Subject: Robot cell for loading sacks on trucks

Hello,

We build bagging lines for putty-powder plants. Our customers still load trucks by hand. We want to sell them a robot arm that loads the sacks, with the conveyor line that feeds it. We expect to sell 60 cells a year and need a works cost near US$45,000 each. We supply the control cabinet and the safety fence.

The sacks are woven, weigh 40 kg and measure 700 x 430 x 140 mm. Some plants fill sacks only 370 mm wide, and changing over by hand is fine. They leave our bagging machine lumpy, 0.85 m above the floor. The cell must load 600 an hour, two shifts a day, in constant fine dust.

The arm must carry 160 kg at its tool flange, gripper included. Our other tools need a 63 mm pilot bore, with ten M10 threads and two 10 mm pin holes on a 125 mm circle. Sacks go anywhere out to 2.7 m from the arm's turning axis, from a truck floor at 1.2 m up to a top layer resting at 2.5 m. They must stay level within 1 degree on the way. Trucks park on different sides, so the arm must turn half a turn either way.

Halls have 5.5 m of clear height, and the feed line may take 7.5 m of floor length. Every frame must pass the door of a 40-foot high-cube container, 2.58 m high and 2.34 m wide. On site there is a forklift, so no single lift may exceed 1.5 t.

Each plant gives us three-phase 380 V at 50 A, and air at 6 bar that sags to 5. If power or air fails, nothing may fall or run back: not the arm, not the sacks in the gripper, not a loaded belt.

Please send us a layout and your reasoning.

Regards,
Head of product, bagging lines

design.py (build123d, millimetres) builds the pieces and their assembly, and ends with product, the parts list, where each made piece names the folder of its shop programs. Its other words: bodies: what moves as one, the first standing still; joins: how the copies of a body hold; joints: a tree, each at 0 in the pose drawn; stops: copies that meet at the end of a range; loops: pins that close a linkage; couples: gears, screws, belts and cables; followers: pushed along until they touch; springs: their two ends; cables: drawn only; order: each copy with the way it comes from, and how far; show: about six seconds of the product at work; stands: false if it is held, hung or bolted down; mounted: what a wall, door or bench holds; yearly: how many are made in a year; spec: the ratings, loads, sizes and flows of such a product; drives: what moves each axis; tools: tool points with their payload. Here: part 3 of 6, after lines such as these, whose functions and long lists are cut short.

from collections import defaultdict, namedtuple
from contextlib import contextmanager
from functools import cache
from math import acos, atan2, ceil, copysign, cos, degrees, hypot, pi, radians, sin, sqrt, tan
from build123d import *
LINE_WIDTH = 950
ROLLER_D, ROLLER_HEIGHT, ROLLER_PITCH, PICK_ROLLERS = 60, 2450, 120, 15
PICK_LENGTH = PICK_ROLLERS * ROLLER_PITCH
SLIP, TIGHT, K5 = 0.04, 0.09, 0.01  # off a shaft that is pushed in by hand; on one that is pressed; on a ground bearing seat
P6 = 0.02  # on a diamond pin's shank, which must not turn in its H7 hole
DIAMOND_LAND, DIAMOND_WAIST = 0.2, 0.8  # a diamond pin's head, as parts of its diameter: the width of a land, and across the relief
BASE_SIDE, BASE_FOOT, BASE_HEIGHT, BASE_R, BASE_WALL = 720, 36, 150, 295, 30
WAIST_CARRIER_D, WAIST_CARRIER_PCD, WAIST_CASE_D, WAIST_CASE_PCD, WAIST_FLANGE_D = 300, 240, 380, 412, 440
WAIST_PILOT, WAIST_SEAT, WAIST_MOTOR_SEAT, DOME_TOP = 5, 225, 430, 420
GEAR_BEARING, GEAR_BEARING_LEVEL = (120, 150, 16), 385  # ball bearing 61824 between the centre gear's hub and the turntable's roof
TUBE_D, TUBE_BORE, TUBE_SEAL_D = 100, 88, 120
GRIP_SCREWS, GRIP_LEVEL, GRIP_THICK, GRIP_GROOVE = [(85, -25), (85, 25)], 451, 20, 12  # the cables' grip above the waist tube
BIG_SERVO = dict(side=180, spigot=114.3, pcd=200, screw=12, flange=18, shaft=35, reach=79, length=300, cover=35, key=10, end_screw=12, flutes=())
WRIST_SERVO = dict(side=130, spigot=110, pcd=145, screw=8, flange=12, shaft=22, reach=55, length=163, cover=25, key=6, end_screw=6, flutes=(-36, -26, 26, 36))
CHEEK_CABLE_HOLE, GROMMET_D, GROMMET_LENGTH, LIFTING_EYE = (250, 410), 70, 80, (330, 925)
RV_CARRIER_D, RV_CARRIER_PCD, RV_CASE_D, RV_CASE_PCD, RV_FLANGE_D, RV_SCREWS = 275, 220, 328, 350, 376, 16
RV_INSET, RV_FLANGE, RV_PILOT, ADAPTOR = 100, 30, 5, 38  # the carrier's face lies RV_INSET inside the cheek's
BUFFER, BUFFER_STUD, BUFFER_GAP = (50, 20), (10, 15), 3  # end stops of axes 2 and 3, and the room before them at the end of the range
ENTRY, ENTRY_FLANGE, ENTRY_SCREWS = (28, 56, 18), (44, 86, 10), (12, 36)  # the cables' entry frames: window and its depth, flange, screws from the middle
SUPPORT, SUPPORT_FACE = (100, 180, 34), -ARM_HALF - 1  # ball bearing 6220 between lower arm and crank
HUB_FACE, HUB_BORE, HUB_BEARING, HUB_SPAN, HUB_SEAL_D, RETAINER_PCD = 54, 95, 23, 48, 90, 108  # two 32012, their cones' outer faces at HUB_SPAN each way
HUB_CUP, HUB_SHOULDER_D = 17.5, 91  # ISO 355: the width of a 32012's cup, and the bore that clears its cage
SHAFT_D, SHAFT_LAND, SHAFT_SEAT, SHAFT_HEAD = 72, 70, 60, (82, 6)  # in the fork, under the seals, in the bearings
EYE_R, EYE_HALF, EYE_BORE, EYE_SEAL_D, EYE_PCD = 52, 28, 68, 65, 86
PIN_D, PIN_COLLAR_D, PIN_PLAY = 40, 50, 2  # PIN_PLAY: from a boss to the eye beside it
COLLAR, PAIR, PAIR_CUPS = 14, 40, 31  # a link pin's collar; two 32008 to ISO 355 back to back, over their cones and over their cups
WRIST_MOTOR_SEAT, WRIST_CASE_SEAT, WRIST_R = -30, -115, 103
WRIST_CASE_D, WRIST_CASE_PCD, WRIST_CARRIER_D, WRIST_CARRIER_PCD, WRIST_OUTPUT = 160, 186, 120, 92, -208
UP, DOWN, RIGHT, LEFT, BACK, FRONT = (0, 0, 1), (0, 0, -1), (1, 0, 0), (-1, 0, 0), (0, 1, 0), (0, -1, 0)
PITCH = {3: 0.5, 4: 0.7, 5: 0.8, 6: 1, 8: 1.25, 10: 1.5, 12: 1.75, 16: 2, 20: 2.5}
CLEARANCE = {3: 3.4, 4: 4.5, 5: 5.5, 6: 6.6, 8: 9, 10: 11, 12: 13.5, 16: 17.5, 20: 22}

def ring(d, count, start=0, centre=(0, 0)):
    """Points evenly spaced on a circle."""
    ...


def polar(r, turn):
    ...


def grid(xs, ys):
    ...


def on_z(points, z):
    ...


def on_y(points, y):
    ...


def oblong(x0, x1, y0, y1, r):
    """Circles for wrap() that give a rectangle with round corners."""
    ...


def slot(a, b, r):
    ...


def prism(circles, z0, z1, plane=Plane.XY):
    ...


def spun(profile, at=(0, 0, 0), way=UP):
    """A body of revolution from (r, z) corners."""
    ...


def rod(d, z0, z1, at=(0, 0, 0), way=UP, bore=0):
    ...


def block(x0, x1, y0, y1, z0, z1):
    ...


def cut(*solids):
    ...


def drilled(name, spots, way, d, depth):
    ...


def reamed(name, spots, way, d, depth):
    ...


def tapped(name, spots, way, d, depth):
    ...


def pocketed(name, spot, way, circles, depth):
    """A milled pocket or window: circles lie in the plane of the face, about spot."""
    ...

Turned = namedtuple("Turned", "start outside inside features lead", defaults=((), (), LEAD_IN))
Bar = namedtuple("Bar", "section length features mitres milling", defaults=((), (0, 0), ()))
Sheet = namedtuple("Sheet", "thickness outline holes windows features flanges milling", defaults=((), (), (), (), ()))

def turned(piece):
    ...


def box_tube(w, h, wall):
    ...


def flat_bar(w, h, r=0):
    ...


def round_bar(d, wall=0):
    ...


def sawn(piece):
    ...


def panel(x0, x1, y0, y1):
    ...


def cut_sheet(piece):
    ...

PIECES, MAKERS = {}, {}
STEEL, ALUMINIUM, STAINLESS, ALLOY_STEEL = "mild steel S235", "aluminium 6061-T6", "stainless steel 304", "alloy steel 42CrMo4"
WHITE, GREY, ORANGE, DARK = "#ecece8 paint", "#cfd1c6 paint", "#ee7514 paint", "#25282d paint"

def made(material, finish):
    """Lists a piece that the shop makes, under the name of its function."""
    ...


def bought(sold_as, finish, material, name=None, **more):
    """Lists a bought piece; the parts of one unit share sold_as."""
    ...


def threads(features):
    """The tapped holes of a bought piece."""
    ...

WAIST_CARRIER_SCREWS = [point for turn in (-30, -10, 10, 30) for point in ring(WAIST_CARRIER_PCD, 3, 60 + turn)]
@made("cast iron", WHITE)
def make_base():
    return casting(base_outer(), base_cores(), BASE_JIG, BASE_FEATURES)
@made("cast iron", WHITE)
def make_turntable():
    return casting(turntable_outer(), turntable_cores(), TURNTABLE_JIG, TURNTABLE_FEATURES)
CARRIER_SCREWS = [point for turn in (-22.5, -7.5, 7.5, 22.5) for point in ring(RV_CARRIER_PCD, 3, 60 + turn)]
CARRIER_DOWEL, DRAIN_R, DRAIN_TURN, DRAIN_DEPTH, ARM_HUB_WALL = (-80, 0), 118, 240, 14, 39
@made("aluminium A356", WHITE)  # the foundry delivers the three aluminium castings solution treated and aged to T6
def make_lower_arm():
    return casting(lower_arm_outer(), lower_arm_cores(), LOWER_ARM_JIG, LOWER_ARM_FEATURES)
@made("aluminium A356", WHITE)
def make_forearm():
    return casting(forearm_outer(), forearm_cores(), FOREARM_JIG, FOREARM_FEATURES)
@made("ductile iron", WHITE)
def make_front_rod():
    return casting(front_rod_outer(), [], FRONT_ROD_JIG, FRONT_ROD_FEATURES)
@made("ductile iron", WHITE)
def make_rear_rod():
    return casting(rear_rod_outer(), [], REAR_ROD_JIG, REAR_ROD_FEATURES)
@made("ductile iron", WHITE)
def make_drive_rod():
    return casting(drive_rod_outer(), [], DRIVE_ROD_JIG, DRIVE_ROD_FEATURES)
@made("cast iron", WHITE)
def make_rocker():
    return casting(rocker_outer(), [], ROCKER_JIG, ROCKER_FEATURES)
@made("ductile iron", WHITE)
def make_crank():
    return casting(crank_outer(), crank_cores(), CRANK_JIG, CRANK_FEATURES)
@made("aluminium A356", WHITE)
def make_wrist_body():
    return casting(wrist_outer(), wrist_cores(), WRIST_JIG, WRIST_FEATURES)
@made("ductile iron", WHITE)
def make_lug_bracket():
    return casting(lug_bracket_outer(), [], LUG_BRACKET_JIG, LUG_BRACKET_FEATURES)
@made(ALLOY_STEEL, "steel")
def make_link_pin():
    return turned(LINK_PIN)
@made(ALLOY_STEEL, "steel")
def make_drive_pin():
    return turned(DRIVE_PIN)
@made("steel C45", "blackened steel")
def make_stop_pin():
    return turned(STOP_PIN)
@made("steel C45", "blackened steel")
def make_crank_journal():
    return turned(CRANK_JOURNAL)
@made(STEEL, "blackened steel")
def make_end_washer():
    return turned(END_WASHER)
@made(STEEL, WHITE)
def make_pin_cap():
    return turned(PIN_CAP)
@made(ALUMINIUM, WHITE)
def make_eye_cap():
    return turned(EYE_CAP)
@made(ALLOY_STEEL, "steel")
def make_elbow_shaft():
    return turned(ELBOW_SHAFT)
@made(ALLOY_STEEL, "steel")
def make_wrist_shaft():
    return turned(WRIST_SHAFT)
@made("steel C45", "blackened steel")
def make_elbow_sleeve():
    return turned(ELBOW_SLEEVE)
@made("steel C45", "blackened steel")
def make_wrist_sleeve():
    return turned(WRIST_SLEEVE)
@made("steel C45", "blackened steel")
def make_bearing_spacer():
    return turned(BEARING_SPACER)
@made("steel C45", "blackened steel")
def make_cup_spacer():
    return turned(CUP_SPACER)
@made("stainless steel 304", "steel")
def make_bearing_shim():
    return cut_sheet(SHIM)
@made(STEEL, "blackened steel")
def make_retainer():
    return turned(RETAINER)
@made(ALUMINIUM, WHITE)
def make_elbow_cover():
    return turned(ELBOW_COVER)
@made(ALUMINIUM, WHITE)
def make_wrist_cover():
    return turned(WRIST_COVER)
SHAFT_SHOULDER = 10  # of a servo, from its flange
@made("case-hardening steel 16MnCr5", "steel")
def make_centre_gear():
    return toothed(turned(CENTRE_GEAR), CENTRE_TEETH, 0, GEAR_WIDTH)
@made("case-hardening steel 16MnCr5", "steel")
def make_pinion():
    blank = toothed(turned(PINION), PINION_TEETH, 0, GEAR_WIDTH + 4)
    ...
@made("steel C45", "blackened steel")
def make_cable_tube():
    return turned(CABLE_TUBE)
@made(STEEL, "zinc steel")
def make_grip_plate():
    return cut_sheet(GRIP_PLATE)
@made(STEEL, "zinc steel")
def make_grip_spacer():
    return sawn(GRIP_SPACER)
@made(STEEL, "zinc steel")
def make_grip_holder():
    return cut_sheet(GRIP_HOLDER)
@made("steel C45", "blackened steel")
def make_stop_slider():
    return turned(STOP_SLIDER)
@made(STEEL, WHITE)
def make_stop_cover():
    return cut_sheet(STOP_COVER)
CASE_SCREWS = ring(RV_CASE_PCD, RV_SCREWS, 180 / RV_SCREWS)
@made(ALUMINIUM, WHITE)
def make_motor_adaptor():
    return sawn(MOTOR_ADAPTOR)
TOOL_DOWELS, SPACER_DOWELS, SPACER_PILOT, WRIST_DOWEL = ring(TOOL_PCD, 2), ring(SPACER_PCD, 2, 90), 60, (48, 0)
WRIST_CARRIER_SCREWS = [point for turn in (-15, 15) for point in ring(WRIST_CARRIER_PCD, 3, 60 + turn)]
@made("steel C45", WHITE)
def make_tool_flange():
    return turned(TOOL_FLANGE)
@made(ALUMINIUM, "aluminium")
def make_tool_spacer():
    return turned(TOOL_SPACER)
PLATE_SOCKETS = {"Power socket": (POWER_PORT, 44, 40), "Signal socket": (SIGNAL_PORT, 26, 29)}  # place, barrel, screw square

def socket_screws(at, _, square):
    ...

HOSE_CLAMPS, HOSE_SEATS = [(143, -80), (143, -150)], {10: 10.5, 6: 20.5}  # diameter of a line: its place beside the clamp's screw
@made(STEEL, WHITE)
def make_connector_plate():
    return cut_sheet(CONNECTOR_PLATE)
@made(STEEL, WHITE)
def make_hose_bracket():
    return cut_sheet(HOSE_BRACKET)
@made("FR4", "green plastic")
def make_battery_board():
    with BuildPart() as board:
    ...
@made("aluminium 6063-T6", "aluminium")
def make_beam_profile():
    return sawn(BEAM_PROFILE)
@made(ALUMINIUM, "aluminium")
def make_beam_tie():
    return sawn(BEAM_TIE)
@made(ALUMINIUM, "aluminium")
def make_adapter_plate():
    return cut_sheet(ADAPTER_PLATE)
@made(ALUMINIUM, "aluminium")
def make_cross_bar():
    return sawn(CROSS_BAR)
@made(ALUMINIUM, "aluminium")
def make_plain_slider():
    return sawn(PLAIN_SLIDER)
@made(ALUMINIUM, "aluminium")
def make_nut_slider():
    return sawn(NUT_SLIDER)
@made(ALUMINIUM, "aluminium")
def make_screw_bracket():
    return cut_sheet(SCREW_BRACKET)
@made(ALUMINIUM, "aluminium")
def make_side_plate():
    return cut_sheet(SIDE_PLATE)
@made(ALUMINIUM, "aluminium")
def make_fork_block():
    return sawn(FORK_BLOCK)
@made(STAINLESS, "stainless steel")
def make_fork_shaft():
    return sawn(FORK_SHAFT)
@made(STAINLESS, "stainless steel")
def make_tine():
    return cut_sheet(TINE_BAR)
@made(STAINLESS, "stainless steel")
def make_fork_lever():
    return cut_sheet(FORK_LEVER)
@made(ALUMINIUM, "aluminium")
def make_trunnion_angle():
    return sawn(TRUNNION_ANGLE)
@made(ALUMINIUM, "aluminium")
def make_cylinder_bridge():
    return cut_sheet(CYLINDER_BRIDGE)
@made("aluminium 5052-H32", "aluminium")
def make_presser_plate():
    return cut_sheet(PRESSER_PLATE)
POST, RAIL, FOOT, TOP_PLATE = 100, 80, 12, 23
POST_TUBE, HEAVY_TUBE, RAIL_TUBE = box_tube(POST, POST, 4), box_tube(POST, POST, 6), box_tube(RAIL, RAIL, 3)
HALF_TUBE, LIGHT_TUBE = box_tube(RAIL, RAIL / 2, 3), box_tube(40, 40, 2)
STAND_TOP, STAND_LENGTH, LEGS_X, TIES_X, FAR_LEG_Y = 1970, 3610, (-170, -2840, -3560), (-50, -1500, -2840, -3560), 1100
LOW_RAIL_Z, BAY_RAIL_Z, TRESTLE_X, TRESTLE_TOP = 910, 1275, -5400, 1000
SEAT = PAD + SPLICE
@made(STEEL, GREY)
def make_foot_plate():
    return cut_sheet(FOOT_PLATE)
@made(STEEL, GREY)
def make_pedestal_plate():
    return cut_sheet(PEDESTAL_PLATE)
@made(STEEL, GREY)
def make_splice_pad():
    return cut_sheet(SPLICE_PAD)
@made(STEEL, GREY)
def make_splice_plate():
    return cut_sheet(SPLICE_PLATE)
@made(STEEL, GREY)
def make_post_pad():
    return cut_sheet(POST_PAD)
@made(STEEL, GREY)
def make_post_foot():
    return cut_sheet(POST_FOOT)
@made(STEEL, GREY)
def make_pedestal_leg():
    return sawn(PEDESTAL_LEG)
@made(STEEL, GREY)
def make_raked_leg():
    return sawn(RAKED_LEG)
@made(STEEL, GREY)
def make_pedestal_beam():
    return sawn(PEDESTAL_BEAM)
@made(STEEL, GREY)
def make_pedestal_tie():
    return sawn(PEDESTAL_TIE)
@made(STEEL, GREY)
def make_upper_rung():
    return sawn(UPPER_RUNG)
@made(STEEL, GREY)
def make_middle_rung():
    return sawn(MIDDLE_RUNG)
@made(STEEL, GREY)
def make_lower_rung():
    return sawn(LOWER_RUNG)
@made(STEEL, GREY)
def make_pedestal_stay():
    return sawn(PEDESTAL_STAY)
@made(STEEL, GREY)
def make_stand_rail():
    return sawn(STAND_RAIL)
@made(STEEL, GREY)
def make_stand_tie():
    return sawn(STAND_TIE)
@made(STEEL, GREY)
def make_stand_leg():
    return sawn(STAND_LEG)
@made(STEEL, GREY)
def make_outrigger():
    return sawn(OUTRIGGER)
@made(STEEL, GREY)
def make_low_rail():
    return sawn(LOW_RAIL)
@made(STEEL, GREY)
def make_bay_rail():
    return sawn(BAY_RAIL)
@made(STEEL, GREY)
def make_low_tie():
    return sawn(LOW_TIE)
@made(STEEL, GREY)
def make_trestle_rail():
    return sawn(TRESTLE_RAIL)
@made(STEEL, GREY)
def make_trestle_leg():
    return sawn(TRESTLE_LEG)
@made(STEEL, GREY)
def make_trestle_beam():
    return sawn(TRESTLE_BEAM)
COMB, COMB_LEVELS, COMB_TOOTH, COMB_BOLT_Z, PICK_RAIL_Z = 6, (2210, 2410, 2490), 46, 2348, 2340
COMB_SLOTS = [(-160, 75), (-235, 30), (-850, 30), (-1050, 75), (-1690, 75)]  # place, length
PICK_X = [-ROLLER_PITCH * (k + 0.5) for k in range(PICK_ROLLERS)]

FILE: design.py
PICK_SENSORS, SENSOR_Z, SENSOR_EYE = (PICK_X[2], PICK_X[10]), 2472, 31
CHAIN_Y, DRIVE_CHAIN_Y, SPROCKET_HUB, ROLLER_START, ROLLER_END = 76, 100, 37, 140, 880
CHAIN_PITCH, CHAIN_PLATE, SPROCKET_TEETH, SPROCKET_ROOT, SPROCKET_TIP = 12.7, 11.8, 13, 44.5, 58  # ISO 606, chain 08B
MOTOR_PLATE_THICK, MOTOR_CENTRE, EARTH_SCREW = 10, 116, (-85, 110)
MOTORS_X, MOTOR_TAKE_UP = {"First zone": -217, "Second zone": -1095, "Bed": -1950}, (-30, 8)  # where a new drive chain is taut; the way in the slots
MOTOR_FEET = grid((-82, 82), (55, 175))


def comb_outline():
    low, gap, top = COMB_LEVELS
    teeth = [(x - COMB_TOOTH / 2, x - ROLLER_PITCH + COMB_TOOTH / 2) for x in PICK_X[:-1]]
    return [(-PICK_LENGTH, low), (0, low), (0, top), *[p for a, b in teeth for p in ((a, top), (a, gap), (b, gap), (b, top))], (-PICK_LENGTH, top)]


def sensor_screws(x, z):
    return [(x - 6, z), (x + 6, z)]


COMB_PLATE = Sheet(COMB, comb_outline(), [(CLEARANCE[10], grid(PICK_X, [ROLLER_HEIGHT])), (CLEARANCE[8], grid(PICK_X, [COMB_BOLT_Z]))],
                   [slot((x - length / 2 + 6, 2260), (x + length / 2 - 6, 2260), 6) for x, length in COMB_SLOTS],
                   [tapped("sensor screws", on_z([p for x in PICK_SENSORS for p in sensor_screws(x, SENSOR_Z)], COMB), UP, 3, COMB + 1)])
END_SEAM = 2335
END_PLATE, END_SKIRT = Sheet(4, panel(0, LINE_WIDTH, END_SEAM + 1, 2620)), Sheet(4, panel(0, LINE_WIDTH, 2245, END_SEAM - 1))
PICK_POST = Bar(RAIL_TUBE, PICK_RAIL_Z - RAIL / 2 - STAND_TOP - SEAT)

PICK_RAIL = Bar(box_tube(RAIL, RAIL, 8), PICK_LENGTH, [tapped("comb screws", [(-x, COMB_BOLT_Z - PICK_RAIL_Z, RAIL / 2) for x in PICK_X], UP, 8, 11)])
PICK_TIE = Bar(HALF_TUBE, LINE_WIDTH - 2 * COMB - 2 * RAIL)
MOTOR_PLATE = Sheet(MOTOR_PLATE_THICK, panel(-135, 110, 20, LINE_WIDTH - 20), windows=[slot(*[(x + way, DRIVE_CHAIN_Y + y) for way in MOTOR_TAKE_UP], 5.5) for x, y in MOTOR_FEET], features=[
    tapped("earth screw", [(*EARTH_SCREW, MOTOR_PLATE_THICK)], UP, 6, MOTOR_PLATE_THICK + 2)])


@made(STEEL, GREY)
def make_comb_plate():
    return cut_sheet(COMB_PLATE)


@made(STEEL, GREY)
def make_end_plate():
    return cut_sheet(END_PLATE)


@made(STEEL, GREY)
def make_end_skirt():
    return cut_sheet(END_SKIRT)


@made(STEEL, GREY)
def make_motor_plate():
    return cut_sheet(MOTOR_PLATE)


@made(STEEL, GREY)
def make_pick_post():
    return sawn(PICK_POST)


@made(STEEL, GREY)
def make_pick_rail():
    return sawn(PICK_RAIL)


@made(STEEL, GREY)
def make_pick_tie():
    return sawn(PICK_TIE)


# ================================================================ flattener
BED_X, BED_END, BED_LEG_X, BED_TOP = [-1875 - 95 * k for k in range(13)], -3062, -2960, 2420
BED_RAIL_Y, PILLOW_SCREWS = COMB + RAIL / 4, (-34, 34)
GANTRY_X, GANTRY_TOP, GUIDE_POST_X = -2880, 2930, -2016
# The guides slide on their stays and are set 42 clear of the sack each side, within the 52 that the gripper takes. They pass under the cage.
GUIDE_MIDDLE, GUIDE_LENGTH, GUIDE_Y, GUIDE_Z, GUIDE_HALF, STAY_Z = (GANTRY_X + GUIDE_POST_X) / 2, 1280, 215, 2546, 54, 2575
GUIDE_SENSOR, EXTENSION_SCREWS = (-1950 - GUIDE_MIDDLE, -17), grid((GUIDE_LENGTH / 2 - 55, GUIDE_LENGTH / 2 - 15), [24])
STAY_D, STAY_LENGTH, STAY_BUSH_LENGTH, STAY_PLATE_THICK = 20, 300, 30, 6
CAGE_PIVOT, CAGE_ARM, CAGE_DROOP, CAGE_ARM_R, CAGE_ARM_Y = (GANTRY_X, 2820), 460, 13.6, 48, 51  # the bars stand 135 above the rollers, 5 under a sack's top
CAGE_D, CAGE_LENGTH, CAGE_BARS, CAGE_BAR_D, CAGE_DISC_THICK, AXLE_D = 200, 670, 14, 16, 6, 25
STOP_X, STOP_FOOT, STOP_NUT_Z, STOP_HEAD = -2515, BED_TOP - RAIL + 10, 2610, (16, 6.4)  # an M10 jack bolt under each arm sets that gap
STOP_TOP = CAGE_PIVOT[1] - (STOP_X + STOP_HEAD[0] / 2 - GANTRY_X) * tan(radians(CAGE_DROOP)) - CAGE_ARM_R / cos(radians(CAGE_DROOP))
SPRING_ARM, SPRING_FOOT, SPRING_Y = CAGE_ARM - 62, (-2478, 2495), CAGE_ARM_Y + 26
SPRING_HEAD = tuple(Vector(CAGE_PIVOT) + Vector(polar(SPRING_ARM, -CAGE_DROOP)))[:2]
SPRING_HOOK = 5  # from a bolt's axis to the middle of the wire that pulls on it
CAGE_SPRING = {"wire": 2, "outer": 17, "active_coils": 94, "free_length": 216, "fitted_length": round((Vector(SPRING_HEAD) - Vector(SPRING_FOOT)).length + 2 * SPRING_HOOK, 2), "ends": "hooks"}

BED_RAIL = Bar(box_tube(RAIL / 2, RAIL, 6), -PICK_LENGTH - BED_END, [tapped("pillow block screws", [(x + s - BED_END, 0, RAIL / 2) for x in BED_X for s in PILLOW_SCREWS], UP, 6, 9)])
BED_LEG = Bar(HALF_TUBE, BED_TOP - RAIL - STAND_TOP - SEAT)
BED_TIE = Bar(HALF_TUBE, LINE_WIDTH - 2 * COMB - RAIL)
STAY_HOLE = [drilled("stay", [(STAY_Z - BED_TOP + RAIL, 0, RAIL / 4)], UP, STAY_D + 2, RAIL / 2 + 1)]
GANTRY_POST = Bar(HALF_TUBE, GANTRY_TOP - RAIL / 2 - BED_TOP + RAIL, STAY_HOLE)
GANTRY_BEAM = Bar(HALF_TUBE, LINE_WIDTH - 2 * COMB + RAIL)
GUIDE_POST = Bar(box_tube(60, 40, 3), 2600 - BED_TOP + RAIL, STAY_HOLE)
GUIDE_STAY = Bar(round_bar(STAY_D), STAY_LENGTH, [tapped("screw", [(0, 0, 0)], LEFT, 8, 18)])
STAY_BUSH = Bar(round_bar(40), STAY_BUSH_LENGTH, [drilled("stay", [(0, 0, 0)], LEFT, STAY_D + 0.5, STAY_BUSH_LENGTH + 1), tapped("clamp bolt", [(STAY_BUSH_LENGTH / 2, 0, 20)], UP, 8, 13)])
STAY_PLATE = Sheet(STAY_PLATE_THICK, oblong(-25, 25, -45, 22, 4), [(CLEARANCE[8], [(0, 0)])])
STOP_ROD = Bar(round_bar(20), STOP_NUT_Z - STOP_FOOT, [tapped("jack bolt", [(STOP_NUT_Z - STOP_FOOT, 0, 0)], RIGHT, 10, 45)])
SPRING_POST = Bar(flat_bar(20, 15), SPRING_FOOT[1] + 12 - STOP_FOOT, [tapped("spring bolt", [(SPRING_FOOT[1] - STOP_FOOT, 0, 7.5)], UP, 8, 18)])
PIVOT_STUD = Turned(COMB, [(40, CAGE_ARM_Y - 0.3), (20, CAGE_ARM_Y + 10.3)], features=[tapped("washer screw", [(0, 0, CAGE_ARM_Y + 10.3)], UP, 12, 26)])
BED_GUIDE = Sheet(3, panel(-GUIDE_LENGTH / 2, GUIDE_LENGTH / 2, -GUIDE_HALF, GUIDE_HALF),
                  [(CLEARANCE[8], grid((GANTRY_X - GUIDE_MIDDLE, GUIDE_POST_X - GUIDE_MIDDLE), [STAY_Z - GUIDE_Z])), (14, [(GUIDE_SENSOR[0], GUIDE_SENSOR[1] + SENSOR_EYE)]),
                   (CLEARANCE[6], [(s * x, y) for x, y in EXTENSION_SCREWS for s in (1, -1)])],
                  [oblong(-370, -230, -44, -20, 4)],
                  [tapped("sensor screws", on_z(sensor_screws(*GUIDE_SENSOR), 3), UP, 3, 4)],
                  [(edge, 22, 90, 3) for edge in (1, -1)])
GUIDE_LAP = GUIDE_LENGTH / 2 - 70  # where the plate on each end of a guide begins
GUIDE_MOUTH = Sheet(3, panel(-28, 28, GUIDE_LAP, GUIDE_LENGTH / 2), [(CLEARANCE[6], [(0, x) for x, _ in EXTENSION_SCREWS])], flanges=[(1, 95, 40, 3)])
GUIDE_EXTENSION = Sheet(3, oblong(GUIDE_LAP, -1620 - GUIDE_MIDDLE, 1 - GUIDE_HALF, 38, 5), [(CLEARANCE[6], EXTENSION_SCREWS)])
ROLLER_ARM = Sheet(10, slot((0, 0), (CAGE_ARM, 0), CAGE_ARM_R), [(CLEARANCE[10], [(CAGE_ARM, 0)])],
                   features=[drilled("pivot", [(0, 0, 10)], UP, 20.1, 11), tapped("spring bolt", [(SPRING_ARM, 0, 10)], UP, 8, 13)])
CAGE_AXLE = Bar(round_bar(AXLE_D), LINE_WIDTH - 2 * CAGE_ARM_Y - 20, [tapped("arm screw", [(x, 0, 0)], way, 10, 24) for x, way in ((0, LEFT), (LINE_WIDTH - 2 * CAGE_ARM_Y - 20, RIGHT))])
CAGE_HUB = Turned(-30, [(76, 0), (70, CAGE_DISC_THICK)], [(46, CAGE_DISC_THICK - 15), (52 - 0.02, CAGE_DISC_THICK)])  # N7; the spacers keep both bearings on their shoulders
AXLE_SPACER = Bar(round_bar(32, 3), (CAGE_AXLE.length - CAGE_LENGTH) / 2)
CAGE_DISC = Sheet(CAGE_DISC_THICK, [(0, 0, CAGE_D / 2)], [(70.3, [(0, 0)])])
CAGE_BAR = Bar(round_bar(CAGE_BAR_D), CAGE_LENGTH - 2 * CAGE_DISC_THICK)


@made(STEEL, GREY)
def make_bed_rail():
    return sawn(BED_RAIL)


@made(STEEL, GREY)
def make_bed_leg():
    return sawn(BED_LEG)


@made(STEEL, GREY)
def make_bed_tie():
    return sawn(BED_TIE)


@made(STEEL, GREY)
def make_gantry_post():
    return sawn(GANTRY_POST)


@made(STEEL, GREY)
def make_gantry_beam():
    return sawn(GANTRY_BEAM)


@made(STEEL, GREY)
def make_guide_post():
    return sawn(GUIDE_POST)


@made(STEEL, GREY)
def make_stop_rod():
    return sawn(STOP_ROD)


@made(STEEL, GREY)
def make_spring_post():
    return sawn(SPRING_POST)


@made("spring steel", "blackened steel")
def make_cage_spring():
    wire, outer, length = (CAGE_SPRING[size] for size in ("wire", "outer", "fitted_length"))
    with BuildPart() as spring:
        add(rod(outer, 0, length, bore=outer - 2 * wire))
        cut(*[rod(2 * SPRING_HOOK - wire, -outer, outer, (0, 0, z), BACK) for z in (SPRING_HOOK, length - SPRING_HOOK)])  # the hooks' eyes
    return spring.part


@made(STEEL, GREY)
def make_stay_bush():
    return sawn(STAY_BUSH)


@made(STEEL, "zinc steel")
def make_stay_plate():
    return cut_sheet(STAY_PLATE)


@made(STEEL, GREY)
def make_pivot_stud():
    return turned(PIVOT_STUD)


@made(STEEL, ORANGE)
def make_bed_guide():
    return cut_sheet(BED_GUIDE)


@made(STEEL, ORANGE)
def make_guide_mouth():  # its lower half is left off to clear the belt
    return cut_sheet(GUIDE_MOUTH)


@made(STEEL, ORANGE)
def make_guide_extension():
    return cut_sheet(GUIDE_EXTENSION)


@made(STEEL, ORANGE)
def make_cage_disc():
    return cut_sheet(CAGE_DISC)


@made(STEEL, GREY)
def make_roller_arm():
    return cut_sheet(ROLLER_ARM)


@made(STEEL, "zinc steel")
def make_axle_spacer():
    return sawn(AXLE_SPACER)


@made(STEEL, "zinc steel")
def make_guide_stay():
    return sawn(GUIDE_STAY)


@made("hardened shaft steel", "steel")
def make_cage_axle():
    return sawn(CAGE_AXLE)


@made(STEEL, ORANGE)
def make_cage_hub():
    return turned(CAGE_HUB)


@made(STEEL, ORANGE)
def make_cage_bar():
    return sawn(CAGE_BAR)


# ================================================================ incline: X up the slope from the head drum, Z square to the belt
HEAD_DRUM, SLOPE, DRUM_CENTRES = (-3175, 2475), 27, 3800
DRUM_D, DRUM_LENGTH, DRUM_WALL, BELT, INCLINE_Y, INCLINE_TUBE = 108, 720, 4, (660, 3), 400, (50, 100)
DRUM_CORE, DRUM_CROWN, DRUM_SHAFT = 95, 3, 30  # the tube under the rubber; how much smaller the rubber's ends are ground
PILLOW_HEIGHT, PILLOW_BOLTS, PILLOW_FOOT, PILLOW_WIDTH, OVERHANG = 42.9, (-60.5, 60.5), 17, 44, 80  # UCP206
PILLOW_SLOT, HEAVY_WASHER = (17, 21), (13, 30, 6)  # its bolt slots, and the DIN 7349 washers that bridge them
RETURN_D, RETURN_X, STOP_BUTTON_X, STOP_BUTTON_SCREWS, STOP_CABLE_X = 38, (-1300, -2500), -3300, (-48, 48), -60
RETURN_Z, RETURN_HALF, RAIL_MIDDLE = -DRUM_D / 2 - BELT[1] - RETURN_D / 2, INCLINE_Y - INCLINE_TUBE[0] / 2, -PILLOW_HEIGHT - INCLINE_TUBE[1] / 2
INCLINE_POSTS_X, TORQUE_SCREW = (-3390, TRESTLE_X, -6300), (-130, RAIL_MIDDLE)
BED_PANEL, PANELS_X, STUDS_X, STUD_Y, STUD_TOP = 1750, (-1025, -2775), (-700, 0, 700), 392, DRUM_D / 2 + 8
GUIDE_GAP = 500  # between the incline's guides, which slots open to 620
WORM_BOX, WORM_FACE = 110, INCLINE_Y + 35
HEAD_END, TAIL_END = WORM_FACE + WORM_BOX + 1.5, INCLINE_Y + 25
KEY = (8, 7, 70)  # DIN 6885


def under_incline(x):
    """The level of the incline rails' underside."""
    return HEAD_DRUM[1] + (x - HEAD_DRUM[0]) * tan(radians(SLOPE)) - (PILLOW_HEIGHT + INCLINE_TUBE[1]) / cos(radians(SLOPE))


INCLINE_LENGTH, TAKE_UP, JACK_LUG_X, JACK_HEIGHT = 3650, (-30, 20), 110, 9  # the tail drum's way in its slots, and the screw that pushes it
INCLINE_SECTION = box_tube(*INCLINE_TUBE, 4)
INCLINE_RAIL = Bar(INCLINE_SECTION, INCLINE_LENGTH + OVERHANG, [
    drilled("pillow block bolts", [(INCLINE_LENGTH + s, 0, INCLINE_TUBE[1] / 2) for s in PILLOW_BOLTS], UP, CLEARANCE[12], 6),
    drilled("torque arm bolt and stop cable", [(INCLINE_LENGTH + x, -INCLINE_TUBE[0] / 2, 0) for x in (TORQUE_SCREW[0], STOP_BUTTON_X)], FRONT, CLEARANCE[10], 6),
    tapped("stop button", [(INCLINE_LENGTH + STOP_BUTTON_X + x, -INCLINE_TUBE[0] / 2, 0) for x in STOP_BUTTON_SCREWS], FRONT, 4, 6),
    drilled("grommet", [(INCLINE_LENGTH + STOP_CABLE_X, 0, -INCLINE_TUBE[1] / 2)], DOWN, 12, 6),
    drilled("return rollers", [(INCLINE_LENGTH + x, -INCLINE_TUBE[0] / 2, RETURN_Z - RAIL_MIDDLE) for x in RETURN_X], FRONT, 14.2, INCLINE_TUBE[0] + 1)])
RAIL_SLEEVE = Bar(round_bar(14, 2.5), INCLINE_TUBE[0])  # keeps a return roller's bolt from crushing the rail
TAIL_OVERHANG = OVERHANG + 35
TAKE_UP_RAIL = Bar(INCLINE_SECTION, DRUM_CENTRES + TAIL_OVERHANG - INCLINE_LENGTH, milling=[
    pocketed("bolt slot", (TAIL_OVERHANG + s, 0, INCLINE_TUBE[1] / 2), UP, slot(*[(x, 0) for x in TAKE_UP], 7), 5) for s in PILLOW_BOLTS])
NUT_BAR = Bar(flat_bar(30, 12), 2 * OVERHANG, [tapped("bolts", [(OVERHANG + s, 0, 6) for s in PILLOW_BOLTS], UP, 12, 16)])
JACK_LUG = Bar(flat_bar(30, 20), 22, [tapped("jack screw", [(JACK_HEIGHT, 0, 10)], UP, 8, 23)])
# Guard, cheeks and cover box the tail drum in; the belt comes out under the cover through a gap of 5. Their x is from the drum.
TAIL_LENGTH, CHEEK_THICK, COVER_BEND, RING_ROOM = DRUM_CENTRES - INCLINE_LENGTH, 3, 3, 23
COVER_HALF, COVER_EDGE, COVER_SCREWS = RETURN_HALF - 2 * CHEEK_THICK - COVER_BEND, 25, [(-90, 40), (120, 40)]
TAIL_GUARD = Sheet(2, panel(-COVER_HALF - 2, COVER_HALF + 2, 0, 1230), flanges=[(-1, STUD_TOP + PILLOW_HEIGHT + INCLINE_TUBE[1] - COVER_BEND - 1, 90, COVER_BEND)])


def nip_cheek():
    """It is notched for the bearing's ring over the whole take-up."""
    start, end, top, front, back = -TAIL_OVERHANG - 2, TAIL_LENGTH - 1, DRUM_D / 2 - 2, TAKE_UP[1] + RING_ROOM, TAKE_UP[0] - RING_ROOM
    corners = [(start, -80), (end, -80), (end, top), (front, top), (front, -RING_ROOM), (back, -RING_ROOM), (back, top), (start, top)]
    return Sheet(CHEEK_THICK, corners, [(CLEARANCE[5], COVER_SCREWS)])


def tail_cover():
    """It spans the drum, and a wing runs on over each edge of the belt to the guide."""
    start, wing = -TAIL_OVERHANG - COVER_BEND - TAIL_GUARD.thickness, GUIDE_GAP / 2 + 6
    half = [(start, -COVER_HALF), (TAIL_LENGTH, -COVER_HALF), (TAIL_LENGTH, -wing), (COVER_EDGE, -wing)]
    holes = [tapped("cheek screws", on_y([(x, z - STUD_TOP) for x, z in COVER_SCREWS], way[1] * (RETURN_HALF - CHEEK_THICK)), way, 5, 5) for way in (FRONT, BACK)]
    return Sheet(CHEEK_THICK, half + [(x, -y) for x, y in half[::-1]], features=holes, flanges=[(edge, STUD_TOP - COVER_BEND - RING_ROOM, -90, COVER_BEND) for edge in (1, -1)])


NIP_CHEEK, TAIL_COVER = nip_cheek(), tail_cover()
HEAD_POST, TRESTLE_POST, TAIL_POST = (Bar(HALF_TUBE, under_incline(x) - z, mitres=(0, SLOPE)) for x, z in zip(INCLINE_POSTS_X, (STAND_TOP + SEAT, TRESTLE_TOP, FOOT)))
INCLINE_TIE = Bar(LIGHT_TUBE, 2 * INCLINE_Y - INCLINE_TUBE[0])
GUIDE_STUD = Bar(flat_bar(30, 20), STUD_TOP + PILLOW_HEIGHT, [tapped("guide screw", [(STUD_TOP + PILLOW_HEIGHT, 0, 0)], RIGHT, 8, 18)])
BED_HALF = INCLINE_Y - INCLINE_TUBE[0] / 2 - 6
SLIDER_BED = Sheet(3, panel(-BED_PANEL / 2, BED_PANEL / 2, -BED_HALF, BED_HALF), flanges=[(edge, 106, 90, 3) for edge in (1, -1)])
INCLINE_GUIDE = Sheet(3, panel(-BED_PANEL / 2 + 1, BED_PANEL / 2 - 1, -18, STUD_Y - GUIDE_GAP / 2 - 6), windows=[slot((x, 0), (x, 60), 4.5) for x in STUDS_X], flanges=[(1, 85, 90, 3), (-1, 54, -90, 3)])
DRUM_TUBE = Bar(round_bar(DRUM_CORE, DRUM_WALL), DRUM_LENGTH)
DRUM_DISC = Sheet(8, [(0, 0, DRUM_CORE / 2 - DRUM_WALL - 0.15)], [(DRUM_SHAFT + 0.3, [(0, 0)])])
# At the rated 90 N m the belt pulls 1,700 N on each bearing, 40 from the disc's weld: 25 MPa each way.
HEAD_SHAFT = Bar(round_bar(DRUM_SHAFT), HEAD_END + TAIL_END, [tapped("washer screw", [(0, 0, 0)], LEFT, 12, 26)], milling=[
    pocketed("keyway", (70, 0, DRUM_SHAFT / 2), UP, slot((KEY[0] / 2 - KEY[2] / 2, 0), (KEY[2] / 2 - KEY[0] / 2, 0), KEY[0] / 2), 4)])
TAIL_SHAFT = Bar(round_bar(DRUM_SHAFT), 2 * TAIL_END)


@made(STEEL, GREY)
def make_incline_rail():
    return sawn(INCLINE_RAIL)


@made(STEEL, GREY)
def make_rail_sleeve():
    return sawn(RAIL_SLEEVE)


@made(STEEL, GREY)
def make_head_post():
    return sawn(HEAD_POST)


@made(STEEL, GREY)
def make_trestle_post():
    return sawn(TRESTLE_POST)


@made(STEEL, GREY)
def make_tail_post():
    return sawn(TAIL_POST)


@made(STEEL, GREY)
def make_incline_tie():
    return sawn(INCLINE_TIE)


@made(STEEL, GREY)
def make_guide_stud():
    return sawn(GUIDE_STUD)


@made(STEEL, GREY)
def make_drum_tube():
    return sawn(DRUM_TUBE)


@made(STEEL, GREY)
def make_take_up_rail():
    return sawn(TAKE_UP_RAIL)


@made(STEEL, GREY)
def make_jack_lug():
    return sawn(JACK_LUG)


@made(STEEL, "zinc steel")
def make_nut_bar():
    return sawn(NUT_BAR)


@made(STEEL, GREY)
def make_slider_bed():
    return cut_sheet(SLIDER_BED)


@made(STEEL, GREY)
def make_drum_disc():
    return cut_sheet(DRUM_DISC)


@made(STEEL, GREY)
def make_tail_guard():
    return cut_sheet(TAIL_GUARD)


@made(STEEL, GREY)
def make_nip_cheek():
    return cut_sheet(NIP_CHEEK)


@made(STEEL, GREY)
def make_tail_cover():
    return cut_sheet(TAIL_COVER)


@made(STEEL, ORANGE)
def make_incline_guide():
    return cut_sheet(INCLINE_GUIDE)


@made("structural steel S355", GREY)
def make_head_shaft():
    return sawn(HEAD_SHAFT)


@made("structural steel S355", GREY)
def make_tail_shaft():
    return sawn(TAIL_SHAFT)


# ================================================================ standard parts
CAP_HEADS = {3: (5.5, 2.5), 4: (7, 3), 5: (8.5, 4), 6: (10, 5), 8: (13, 6), 10: (16, 8), 12: (18, 10), 16: (24, 14), 20: (30, 17)}  # head, key
HEX_HEADS = {6: (10, 4), 8: (13, 5.3), 10: STOP_HEAD, 12: (18, 7.5)}  # across flats, height
WASHERS = {8: (8.4, 16, 1.6), 10: (10.5, 20, 2), 12: (13, 24, 2.5)}  # bore, outside, thickness
BUTTON_HEADS = {6: (10.5, 3.3), 8: (14, 4.4)}
CAP, SUNK, HEX, BUTTON, GRUB = "ISO4762", "ISO10642", "ISO4017", "ISO7380", "ISO4026"
SCREW_NAMES = {CAP: "Cap screw", SUNK: "Countersunk screw", HEX: "Hexagon bolt", BUTTON: "Button screw", GRUB: "Set screw"}


def hexagon(flats, z0, z1):
    return Solid.extrude(Face(Wire.make_polygon(on_z(ring(flats / cos(pi / 6), 6), z0))), (0, 0, z1 - z0))


def standard(name, size, finish, make):
    if name not in PIECES:
        PIECES[name], MAKERS[name] = {"bought": size, "finish": finish}, cache(make)
    return name


def screw(kind, d, length):
    """The name of a standard screw, which is listed when first used."""
    def make_screw():
        r, (head, key) = d / 2, CAP_HEADS[d]
        top, crown = 0, [(r, 0)]
        if kind == CAP:
            top, crown = d, [(r, 0), (head / 2, 0), (head / 2, 0.9 * d), (head / 2 - 0.1 * d, d)]
        elif kind == SUNK:
            crown, key = [(r, -0.62 * d), (1.12 * d, 0)], 0.65 * d
        elif kind == BUTTON:
            (head, top), key = BUTTON_HEADS[d], 0.62 * d
            crown = [(r, 0), (head / 2, 0), (head / 2, 0.15 * top), (0.42 * head, 0.55 * top), (0.24 * head, top)]
        with BuildPart() as part:
            add(spun([(0, -length), (r - 0.6, -length), (r, 0.6 - length), *crown, (0, top)]))
            if kind == HEX:
                add(hexagon(HEX_HEADS[d][0], 0, HEX_HEADS[d][1]))
            else:
                cut(hexagon(r if kind == GRUB else key, top - (0.5 if kind == CAP else 0.35) * d, top + 1))
        return part.part
    return standard(f"{SCREW_NAMES[kind]} M{d}x{length}", f"{kind} M{d}x{length}", "zinc steel" if kind in (HEX, BUTTON) else "blackened steel", make_screw)


def nut(d):
    flats, height = HEX_HEADS[d][0], {6: 5.2, 8: 6.8, 10: 8.4}[d]
    return standard(f"Nut M{d}", f"ISO4032 M{d}", "zinc steel", lambda: hexagon(flats, 0, height) - rod(d, -1, height + 1))


def washer(d):
    bore, outside, thick = WASHERS[d]
    return standard(f"Washer M{d}", f"ISO7089 M{d}", "zinc steel", lambda: rod(outside, 0, thick, bore=bore))


def dowel(d, length):
    return standard(f"Dowel {d}x{length}", f"ISO2338 {d}x{length}", "steel", lambda: spun([(0, 0), (d / 2 - 1, 0), (d / 2, 1), (d / 2, length - 1), (d / 2 - 1, length), (0, length)]))


def diamond_pin(d, length, shank):
    """Its round shank is pressed in; its head bears on two lands, and leaves the other hole free along X."""
    def make_diamond_pin():
        r, head, land, waist = (d + P6) / 2, (d - SLIP) / 2, DIAMOND_LAND * d / 2, DIAMOND_WAIST * d / 2
        edge = sqrt(head ** 2 - land ** 2)
        with BuildPart() as pin:
            add(spun([(0, 0), (r - 1, 0), (r, 1), (r, shank), (head, shank), (head, length - 1), (head - 1, length), (0, length)]))
            with BuildSketch(Plane.XY.offset(shank)) as relief:
                for turn in (0, 180):
                    Polygon((land, -edge), (d, -edge), (d, edge), (land, edge), (waist, 0), align=None, rotation=turn)
            extrude(relief.sketch, length - shank, mode=Mode.SUBTRACT)
        return pin.part
    name = f"Diamond pin {d}x{length}"
    bought(f"diamond locating pin {d} x {length}, hardened and ground, shank {d} p6 x {shank:g}, head {d - SLIP:g} h6", "steel", "bearing steel 100Cr6", name)(make_diamond_pin)
    return name


def o_ring(bore, cord=3):
    return standard(f"O-ring {bore}", f"ORING {bore}x{cord}", "black rubber", lambda: Solid.make_torus((bore + cord) / 2, cord / 2))


def collar(outside, bore, z0, z1):
    return turned(Turned(z0, [(outside, z1)], [(bore, z1)]))


standard("Standoff", "STANDOFF M3x8", "zinc steel", lambda: rod(4.2, 0, 8, bore=3))
standard("Bulkhead nut", "ISO4035 M14x1.5", "brass", lambda: hexagon(21, 0, 7) - rod(14, -1, 8))
standard("Cage bearing outer", "BEARING 6205", "steel", lambda: collar(52, 33.6, 0, 15))
standard("Cage bearing inner", "BEARING 6205", "steel", lambda: collar(33.6, AXLE_D, 0, 15))


def lip_seal(name, shaft, seat, width):
    @bought(f"rotary shaft seal {shaft} x {seat} x {width}", "black rubber", "rubber NBR", name)
    def make_seal():
        a, b = shaft / 2 - 0.1, seat / 2 + 0.1
        return spun([(a, 0), (b, 0), (b, width), (b - 1.5, width), (b - 1.5, 2), (a + 2, 2), (a + 2, width - 1), (a, width - 1)])


lip_seal("Eye seal", PIN_COLLAR_D, EYE_SEAL_D, 8)
lip_seal("Hub seal", SHAFT_LAND, HUB_SEAL_D, 7)
lip_seal("Tube seal", TUBE_D, TUBE_SEAL_D, 12)


def taper_bearing(name, sold_as, bore, outside, width, rib, track):
    """Cup, and cone with its rollers; rib: the diameter of the cone's faces; track: (diameter, z) along the cup's raceway, from face to face."""
    a, b, low, high = bore / 2, outside / 2, track[0][1], track[-1][1]
    rollers = [(rib / 2, 0), *[(rib / 2, low)] * (low > 0), *[(d / 2 - 0.04, z) for d, z in track], (rib / 2, high), (rib / 2, width)]
    bought(sold_as, "steel", "bearing steel 100Cr6", f"{name} cup")(lambda: spun([(b, high - 0.3), (b - 0.3, high), *[(d / 2, z) for d, z in track[::-1]], (b - 0.3, low), (b, low + 0.3)]))
    bought(sold_as, "steel", "bearing steel 100Cr6", f"{name} cone")(lambda: spun([(a, width - 1), (a, 1), (a + 1, 0), *rollers, (a + 1, width)]))

taper_bearing("Eye bearing", f"matched pair of taper roller bearings 32008, 40 x 68 x 40, back to back, {PAIR_CUPS} over the cups", PIN_D, EYE_BORE, PAIR, 55,
              [(64.2, (PAIR - PAIR_CUPS) / 2), (56.5, PAIR / 2), (64.2, (PAIR + PAIR_CUPS) / 2)])
taper_bearing("Hub bearing", "taper roller bearing 32012, 60 x 95 x 23", SHAFT_SEAT, HUB_BORE, HUB_BEARING, 78, [(80.6, 0), (90.7, HUB_CUP)])
GEAR_BEARING_SET = "deep groove ball bearing 61824, 120 x 150 x 16"
SUPPORT_BEARING = "deep groove ball bearing 6220-2RS, 100 x 180 x 34"


@bought(SUPPORT_BEARING, "steel", "bearing steel 100Cr6", grams=1700)
def make_support_bearing_outer():
    return turned(Turned(0, [(SUPPORT[1], SUPPORT[2])], [(156, 10), (164, 24), (156, SUPPORT[2])]))


@bought(SUPPORT_BEARING, "steel", "bearing steel 100Cr6", grams=1450)
def make_support_bearing_inner():
    return turned(Turned(0, [(124, 2), (155.9, 10.05), (163.9, 23.95), (155.9, SUPPORT[2] - 2), (124, SUPPORT[2])], [(SUPPORT[0], SUPPORT[2])]))


@bought(GEAR_BEARING_SET, "steel", "bearing steel 100Cr6", grams=260)
def make_gear_bearing_outer():
    return turned(Turned(0, [(GEAR_BEARING[1], GEAR_BEARING[2])], [(141, 5), (144, 11), (141, GEAR_BEARING[2])]))


@bought(GEAR_BEARING_SET, "steel", "bearing steel 100Cr6", grams=290)
def make_gear_bearing_inner():
    return turned(Turned(0, [(129, 3), (140.9, 5.05), (143.9, 10.95), (140.9, GEAR_BEARING[2] - 3), (129, GEAR_BEARING[2])], [(GEAR_BEARING[0], GEAR_BEARING[2])]))


@bought("polyurethane buffer sleeve 60 x 43 x 42, 90 Shore A", "#e6e3d6 plastic", "TPU")
def make_stop_sleeve():
    return collar(60, PIN_D + 2.8, 3, 45)


def outer_thread(d, pitch, start, end):
    return [{"male": True, "d": d, "pitch": pitch, "from": list(start), "to": list(end)}]


@bought(f"polyurethane buffer {BUFFER[0]} x {BUFFER[1]}, 90 Shore A, with M{BUFFER_STUD[0]} stud", "#e6e3d6 plastic", "TPU",
        threads=outer_thread(BUFFER_STUD[0], PITCH[BUFFER_STUD[0]], (0, 0, 0), (0, 0, -BUFFER_STUD[1])))
def make_shoulder_buffer():
    return turned(Turned(-BUFFER_STUD[1], [(BUFFER_STUD[0], 0), BUFFER]))


@bought("grease nipple M8", "zinc steel", "steel", threads=outer_thread(8, PITCH[8], (0, 0, 0), (0, 0, -7)))
def make_grease_nipple():
    with BuildPart() as nipple:
        add(spun([(0, -7), (4, -7), (4, 3), (2.4, 6), (3.3, 9), (2, 12), (0, 12)]))
        add(hexagon(10, 0, 4))
    return nipple.part


@bought(f"rubber cable sleeve {GROMMET_D} x 62 x {GROMMET_LENGTH}", "black rubber", "rubber EPDM")
def make_cheek_grommet():
    return collar(GROMMET_D + 0.6, 62, 3 - GROMMET_LENGTH, 3)


@bought(f"rubber edge bush for a bore of {TUBE_BORE}", "black rubber", "rubber EPDM")
def make_tube_grommet():
    return turned(Turned(-12, [(TUBE_BORE + 0.6, 0), (TUBE_D - 2, 4)], [(TUBE_BORE - 6, 4)]))


WAIST_LINES = list(zip(ring(56, 10), (7, 13, 7, 13, 7, 10, 6, 10, 7, 13)))  # seat in the waist's bundle, and diameter
ARM_LINES = {"Air": (-17, 10), "Valves": (-5, 6), "Power": (6, 10), "Encoder": (18, 7)}  # place across the arm, and diameter


@bought(f"split rubber cable grip {TUBE_BORE} with two lips, for ten lines", "black rubber", "rubber EPDM")
def make_cable_grip():
    with BuildPart() as grip:
        add(turned(Turned(-GRIP_THICK / 2, [(TUBE_BORE + 6, -GRIP_GROOVE / 2), (TUBE_BORE + 0.6, GRIP_GROOVE / 2), (TUBE_BORE + 6, GRIP_THICK / 2)])))
        cut(*[rod(d, -GRIP_THICK, GRIP_THICK, (x, y, 0)) for (x, y), d in WAIST_LINES])
    return grip.part


@bought(f"split cable entry frame {ENTRY_FLANGE[0]} x {ENTRY_FLANGE[1]} for four screws, with rubber strain-relief inserts for four lines", "black plastic", "PA6")
def make_cable_entry():
    (along, across), (long, wide, thick), play = ENTRY_SCREWS, ENTRY_FLANGE, 2.5
    with BuildPart() as entry:
        add(prism(oblong(-wide / 2, wide / 2, -long / 2, long / 2, 6), 0, thick))
        add(prism(oblong(play - ENTRY[1] / 2, ENTRY[1] / 2 - play, play - ENTRY[0] / 2, ENTRY[0] / 2 - play, 6), -ENTRY[2], 0))
        cut(*[rod(d, -ENTRY[2] - 1, thick + 1, (x, 0, 0)) for x, d in ARM_LINES.values()])
        cut(*[rod(CLEARANCE[5], -1, thick + 1, (x, y, 0)) for x, y in grid((-across, across), (-along, along))])
    return entry.part


@bought("rubber grommet 12 x 6", "black rubber", "rubber EPDM")
def make_rail_grommet():
    return turned(Turned(-6, [(12.4, 0), (17, 2)], [(6, 2)]))


@bought("cable tie 5 x 200 on an adhesive mount", "#f2f2ee plastic", "PA6")
def make_cable_tie():
    with BuildPart() as tie:
        add([prism(oblong(0, 23, -28, 28, 6), -2.5, 2.5), block(0, 1.2, -6, 20, -12, 12), block(21.5, 27, -26, -19, -4, 4)])
        cut(prism(oblong(1.2, 21.8, -26.8, 26.8, 4.8), -3, 3))
    return tie.part


LOCK_WASHER, LUG_THICK, LUG_MOUTH = 0.7, 1, (11, 0, 14)


@bought("serrated lock washer DIN 6798 A 6.4", "zinc steel", "spring steel")
def make_earth_lock_washer():
    return rod(11, 0, LOCK_WASHER, bore=6.4)


@bought("right-angle ring terminal M6 for 6 mm2, tinned", "zinc steel", "copper")
def make_earth_lug():
    x, y, height = LUG_MOUTH
    with BuildPart() as lug:
        add([prism([(0, 0, 6), (x, y, 3.5)], 0, LUG_THICK), rod(6, 0, height, (x, y, 0))])
        cut(rod(6.4, -1, 2))
    return lug.part


@bought("twin cable clamp for 10 and 6 mm, one screw", "black plastic", "PA6")
def make_hose_clamp():
    with BuildPart() as clamp:
        add(prism(oblong(-5, 26, -7, 7, 2), 0, 16))
        cut(rod(CLEARANCE[4], -1, 17), *[rod(d, -8, 8, (x, 0, 8), BACK) for d, x in HOSE_SEATS.items()])
    return clamp.part


# ================================================================ servo motors: the flange on z = 0, the shaft toward -z
PLUGS = {"Power": (28, 55, 62), "Encoder": (20, 45, 18)}  # thread, length of the plug, from the end of the housing
SOCKET = 16
GROOVE = (3.8, 2.3)  # width and depth for an O-ring with a cord of 3


def socket_at(size, plug):
    return (0, -size["side"] / 2, size["length"] - size["cover"] - PLUGS[plug][2])


def o_ring_bore(size):
    return round(size["spigot"] + 4.7)


def servo(name, size, sold_as, kilograms):
    side, shaft, reach = size["side"], size["shaft"], size["reach"]
    end, room, front = size["length"] - size["cover"], side - 28, size["flange"] + 4
    rear, journal, seat, tail = round(0.7 * end), shaft + 5, 2 * shaft + 10, shaft - 8
    gap = round(0.6 * room)
    frame = lambda shrink, r: oblong(shrink - side / 2, side / 2 - shrink, shrink - side / 2, side / 2 - shrink, r)
    corners, head = ring(size["pcd"], 4, 45), CAP_HEADS[size["screw"]][0] / 2 + 2.5
    reliefs = [prism(slot((x, y), (1.5 * x, 1.5 * y), head), size["flange"], size["length"] + 1) for x, y in corners]
    sockets = [t for plug, (d, *_) in PLUGS.items() for t in outer_thread(d, 1.5, Vector(socket_at(size, plug)) + Vector(FRONT) * 4, Vector(socket_at(size, plug)) + Vector(FRONT) * SOCKET)]
    end_hole = [tapped("end screw", [(0, 0, -reach)], DOWN, size["end_screw"], 2 * size["end_screw"] + 6)]

    def part(title, finish, material, share, **more):
        return bought(sold_as, finish, material, f"{name} {title}", grams=round(1000 * kilograms * share), **more)

    @part("housing", DARK, "aluminium", 0.24, threads=sockets)
    def make_housing():
        with BuildPart() as housing:
            add(prism(frame(0, 12), 0, end))
            add(collar(size["spigot"] - SLIP, 0, -3.5, 2))
            cut(*reliefs, rod(room, front, rear), rod(room - 10, rear + 16, end - 4), rod(seat, 2, front), rod(seat, rear, rear + 16), rod(journal + 1, -4, end + 1))
            cut(rod(o_ring_bore(size) + 2 * GROOVE[0], -1, GROOVE[1], bore=o_ring_bore(size)), *[rod(CLEARANCE[size["screw"]], -1, size["flange"], (x, y, 0)) for x, y in corners])
            cut(*[prism(frame(-1, 13), z, z + 1) - prism(frame(0.6, 12), z, z + 1) for z in (front, end - 3)])  # seams of the end shields
            cut(*[block(x - 2, x + 2, s * (side / 2 - 2), s * side, front, end - 2) for x in size["flutes"] for s in (1, -1)])
            add(prism(oblong(-16, 16, 0.42 * end - 20, 0.42 * end + 20, 2), -side / 2 - 0.6, 1 - side / 2, Plane.YZ))  # rating plate
            for plug, (d, *_) in PLUGS.items():
                add(spun([(0, -1), (d / 2 + 4, -1), (d / 2 + 4, 4), (d / 2, 4), (d / 2, SOCKET), (0, SOCKET)], socket_at(size, plug), FRONT))
        return housing.part

    @part("cover", DARK, "aluminium", 0.02)
    def make_cover():
        with BuildPart() as cover:
            add(rod(0.6 * side, end, size["length"]))
            fillet(cover.faces().sort_by(Axis.Z)[-1].edges(), 8)
            add(prism(frame(0.19 * side, 8), end, end + 3))
            add([rod(7, end + 3, end + 6, (x, y, 0)) for x, y in ring(0.72 * side, 4, 45)])
            cut(rod(0.6 * side - 12, end, size["length"] - 4))
        return cover.part

    @part("stator", "copper", "steel", 0.41)
    def make_stator():
        with BuildPart() as stator:
            add(turned(Turned(front + 3, [(room - 12, front + 15), (room, rear - 15), (room - 12, rear - 3)], [(gap + 8, front + 15), (gap, rear - 15), (gap + 8, rear - 3)])))
        return stator.part

    @part("rotor", "steel", "steel", 0.2, threads=threads(end_hole))
    def make_rotor():
        steps = [(shaft, -SHAFT_SHOULDER), (journal, front + 15), (gap - 1.5, rear - 15), (journal, rear + 16), (tail, end), (10, end + 16)]
        with BuildPart() as rotor:
            add(turned(Turned(-reach, steps, features=end_hole)))
            add(block(shaft / 2 - 3, shaft / 2 + 3, -size["key"] / 2, size["key"] / 2, 4 - reach, -SHAFT_SHOULDER - 6))
        return rotor.part

    part("bearing", "steel", "steel", 0.015)(lambda: collar(seat, journal + 0.06, 0, 14))
    part("brake", "blackened steel", "steel", 0.09)(lambda: turned(Turned(rear + 16, [(room - 10, rear + 22), (room - 30, rear + 26), (room - 10, end - 4)], [(tail + 0.2, rear + 26), (tail + 12, end - 4)])))
    part("encoder", "black plastic", "ABS", 0.01)(lambda: turned(Turned(end, [(60, end + 19)], [(10.1, end + 17), (0, end + 19)])))
    return [(f"{name} {title}", Pos(0, 0, z)) for title, z in (("housing", 0), ("cover", 0), ("stator", 0), ("bearing", 2), ("bearing", rear + 1), ("brake", 0), ("encoder", 0))]


BIG_SERVO_PARTS = servo("Servo", BIG_SERVO, "servo motor 380 V 5.5 kW, 35 N m, frame 180, with 24 V brake and absolute encoder", 31)
WRIST_SERVO_PARTS = servo("Wrist servo", WRIST_SERVO, "servo motor 380 V 1.5 kW, 7.2 N m, frame 130, with 24 V brake and absolute encoder", 8)


def plug(name, d, length):
    inner = [{"male": False, "d": d, "pitch": 1.5, "from": [0, 0, 5], "to": [0, 0, SOCKET]}]

    @bought(f"keyed circular plug M{d} with coupling nut", "#55584f paint", "aluminium", f"{name} plug", threads=inner, grams=3 * length)
    def make_plug():
        r = d / 2
        return spun([(r, 5), (r + 4, 5), (r + 4, 24), (r + 1, 25), (r, length - 12), (r - 4, length), (0, length), (0, SOCKET), (r, SOCKET)])


for _name, (_d, _length, _) in PLUGS.items():
    plug(_name, _d, _length)


def panel_socket(name, barrel, square):
    @bought(f"keyed panel socket, barrel {barrel}, square flange", "#55584f paint", "aluminium", name, grams=3 * barrel)
    def make_socket():
        half = square / 2 + 5
        with BuildPart() as socket:
            add(prism(oblong(-half, half, -half, half, 4), 0, 3))
            add(rod(barrel - 5, 0, 22))
            add(rod(barrel, -22, 0))
            cut(rod(barrel - 9, 8, 23), *[rod(CLEARANCE[3], -1, 4, (x, y, 0)) for x, y in socket_screws((0, 0), barrel, square)])
            add(block(barrel / 2 - 6.5, barrel / 2 - 4, -1.5, 1.5, 8, 22))
        return socket.part


for _name, (_, _barrel, _square) in PLATE_SOCKETS.items():
    panel_socket(_name, _barrel, _square)


@bought("bulkhead push-in fitting for 10 mm tube", "brass", "brass", threads=outer_thread(14, 1.5, (0, 0, 0), (0, 0, -18)))
def make_air_bulkhead():
    with BuildPart() as fitting:
        add(rod(14, -18, 18))
        add(hexagon(19, 0, 7))
        cut(rod(10, -19, 19))
    return fitting.part


# ================================================================ two-stage cycloidal reducers: the carrier's face on z = 0
ECCENTRIC, SLEEVE_RACE = 1, (160, 114, 132)  # the race that locates a hollow reducer's input sleeve: diameter, from, to
WAIST_FLANGE, WAIST_LEVEL = (45, WAIST_SEAT - BASE_HEIGHT + WAIST_PILOT), BASE_HEIGHT - WAIST_PILOT
WAIST_CASE_SCREWS, WRIST_CASE_SCREWS = ring(WAIST_CASE_PCD, 16, 11.25), ring(WRIST_CASE_PCD, 12, 15)
WRIST_FLANGE = (WRIST_CASE_SEAT - WRIST_OUTPUT - 20, WRIST_CASE_SEAT - WRIST_OUTPUT)
ARM_FLANGE, CARRIER_LENGTH = (RV_INSET, RV_INSET + RV_FLANGE), 122
# seals: the O-ring in the carrier's face, the one round the case's spigot, and its level
WAIST_REDUCER = dict(carrier=WAIST_CARRIER_D, length=140, start=10, ring=344, discs=(42, 106), bearing=24, pins=52, crank=112, pinion=69, gears=(144, 166), hole=140, seals=(160, 375, 90),
                     case=[(WAIST_CASE_D, WAIST_FLANGE[0]), (WAIST_FLANGE_D, WAIST_FLANGE[1]), (WAIST_CASE_D - SLIP, 108), (360, 140)],
                     case_holes=drilled("case screws", on_z(WAIST_CASE_SCREWS, WAIST_FLANGE[1]), UP, CLEARANCE[12], 36),
                     carrier_holes=tapped("carrier screws", on_z(WAIST_CARRIER_SCREWS, 0), DOWN, 16, 32))
ARM_REDUCER = dict(carrier=RV_CARRIER_D, length=CARRIER_LENGTH, start=10, ring=312, discs=(42, 94), bearing=22, pins=40, crank=70, pinion=13.5, gears=(13, 29), hole=58, seals=(260, 323, 133),
                   case=[(RV_CASE_D - SLIP, ARM_FLANGE[0]), (RV_FLANGE_D, ARM_FLANGE[1]), (RV_CASE_D - SLIP, ARM_FLANGE[1] + 10)],
                   case_holes=drilled("case screws", on_z(CASE_SCREWS, ARM_FLANGE[1]), UP, CLEARANCE[12], RV_FLANGE + 1),
                   carrier_holes=drilled("carrier screws", on_z(CARRIER_SCREWS, CARRIER_LENGTH), UP, CLEARANCE[16], CARRIER_LENGTH + 1),
                   dowels=[reamed("dowel", [(*CARRIER_DOWEL, 0)], DOWN, 16, 17)])
WRIST_REDUCER = dict(carrier=WRIST_CARRIER_D, length=100, start=6, ring=146, discs=(34, 76), bearing=18, pins=26, crank=32, pinion=8, gears=(102, 114), hole=20, seals=(50, 155, 94.6),
                     ribs=len(WRIST_CASE_SCREWS), case=[(170, WRIST_FLANGE[0]), (2 * WRIST_R, WRIST_FLANGE[1]), (WRIST_CASE_D - SLIP, 100)],
                     case_holes=drilled("case screws", on_z(WRIST_CASE_SCREWS, WRIST_FLANGE[1]), UP, CLEARANCE[8], 21),
                     carrier_holes=tapped("carrier screws", on_z(WRIST_CARRIER_SCREWS, 0), DOWN, 10, 18), dowels=[reamed("dowel", [(*WRIST_DOWEL, 0)], DOWN, 8, 9)])
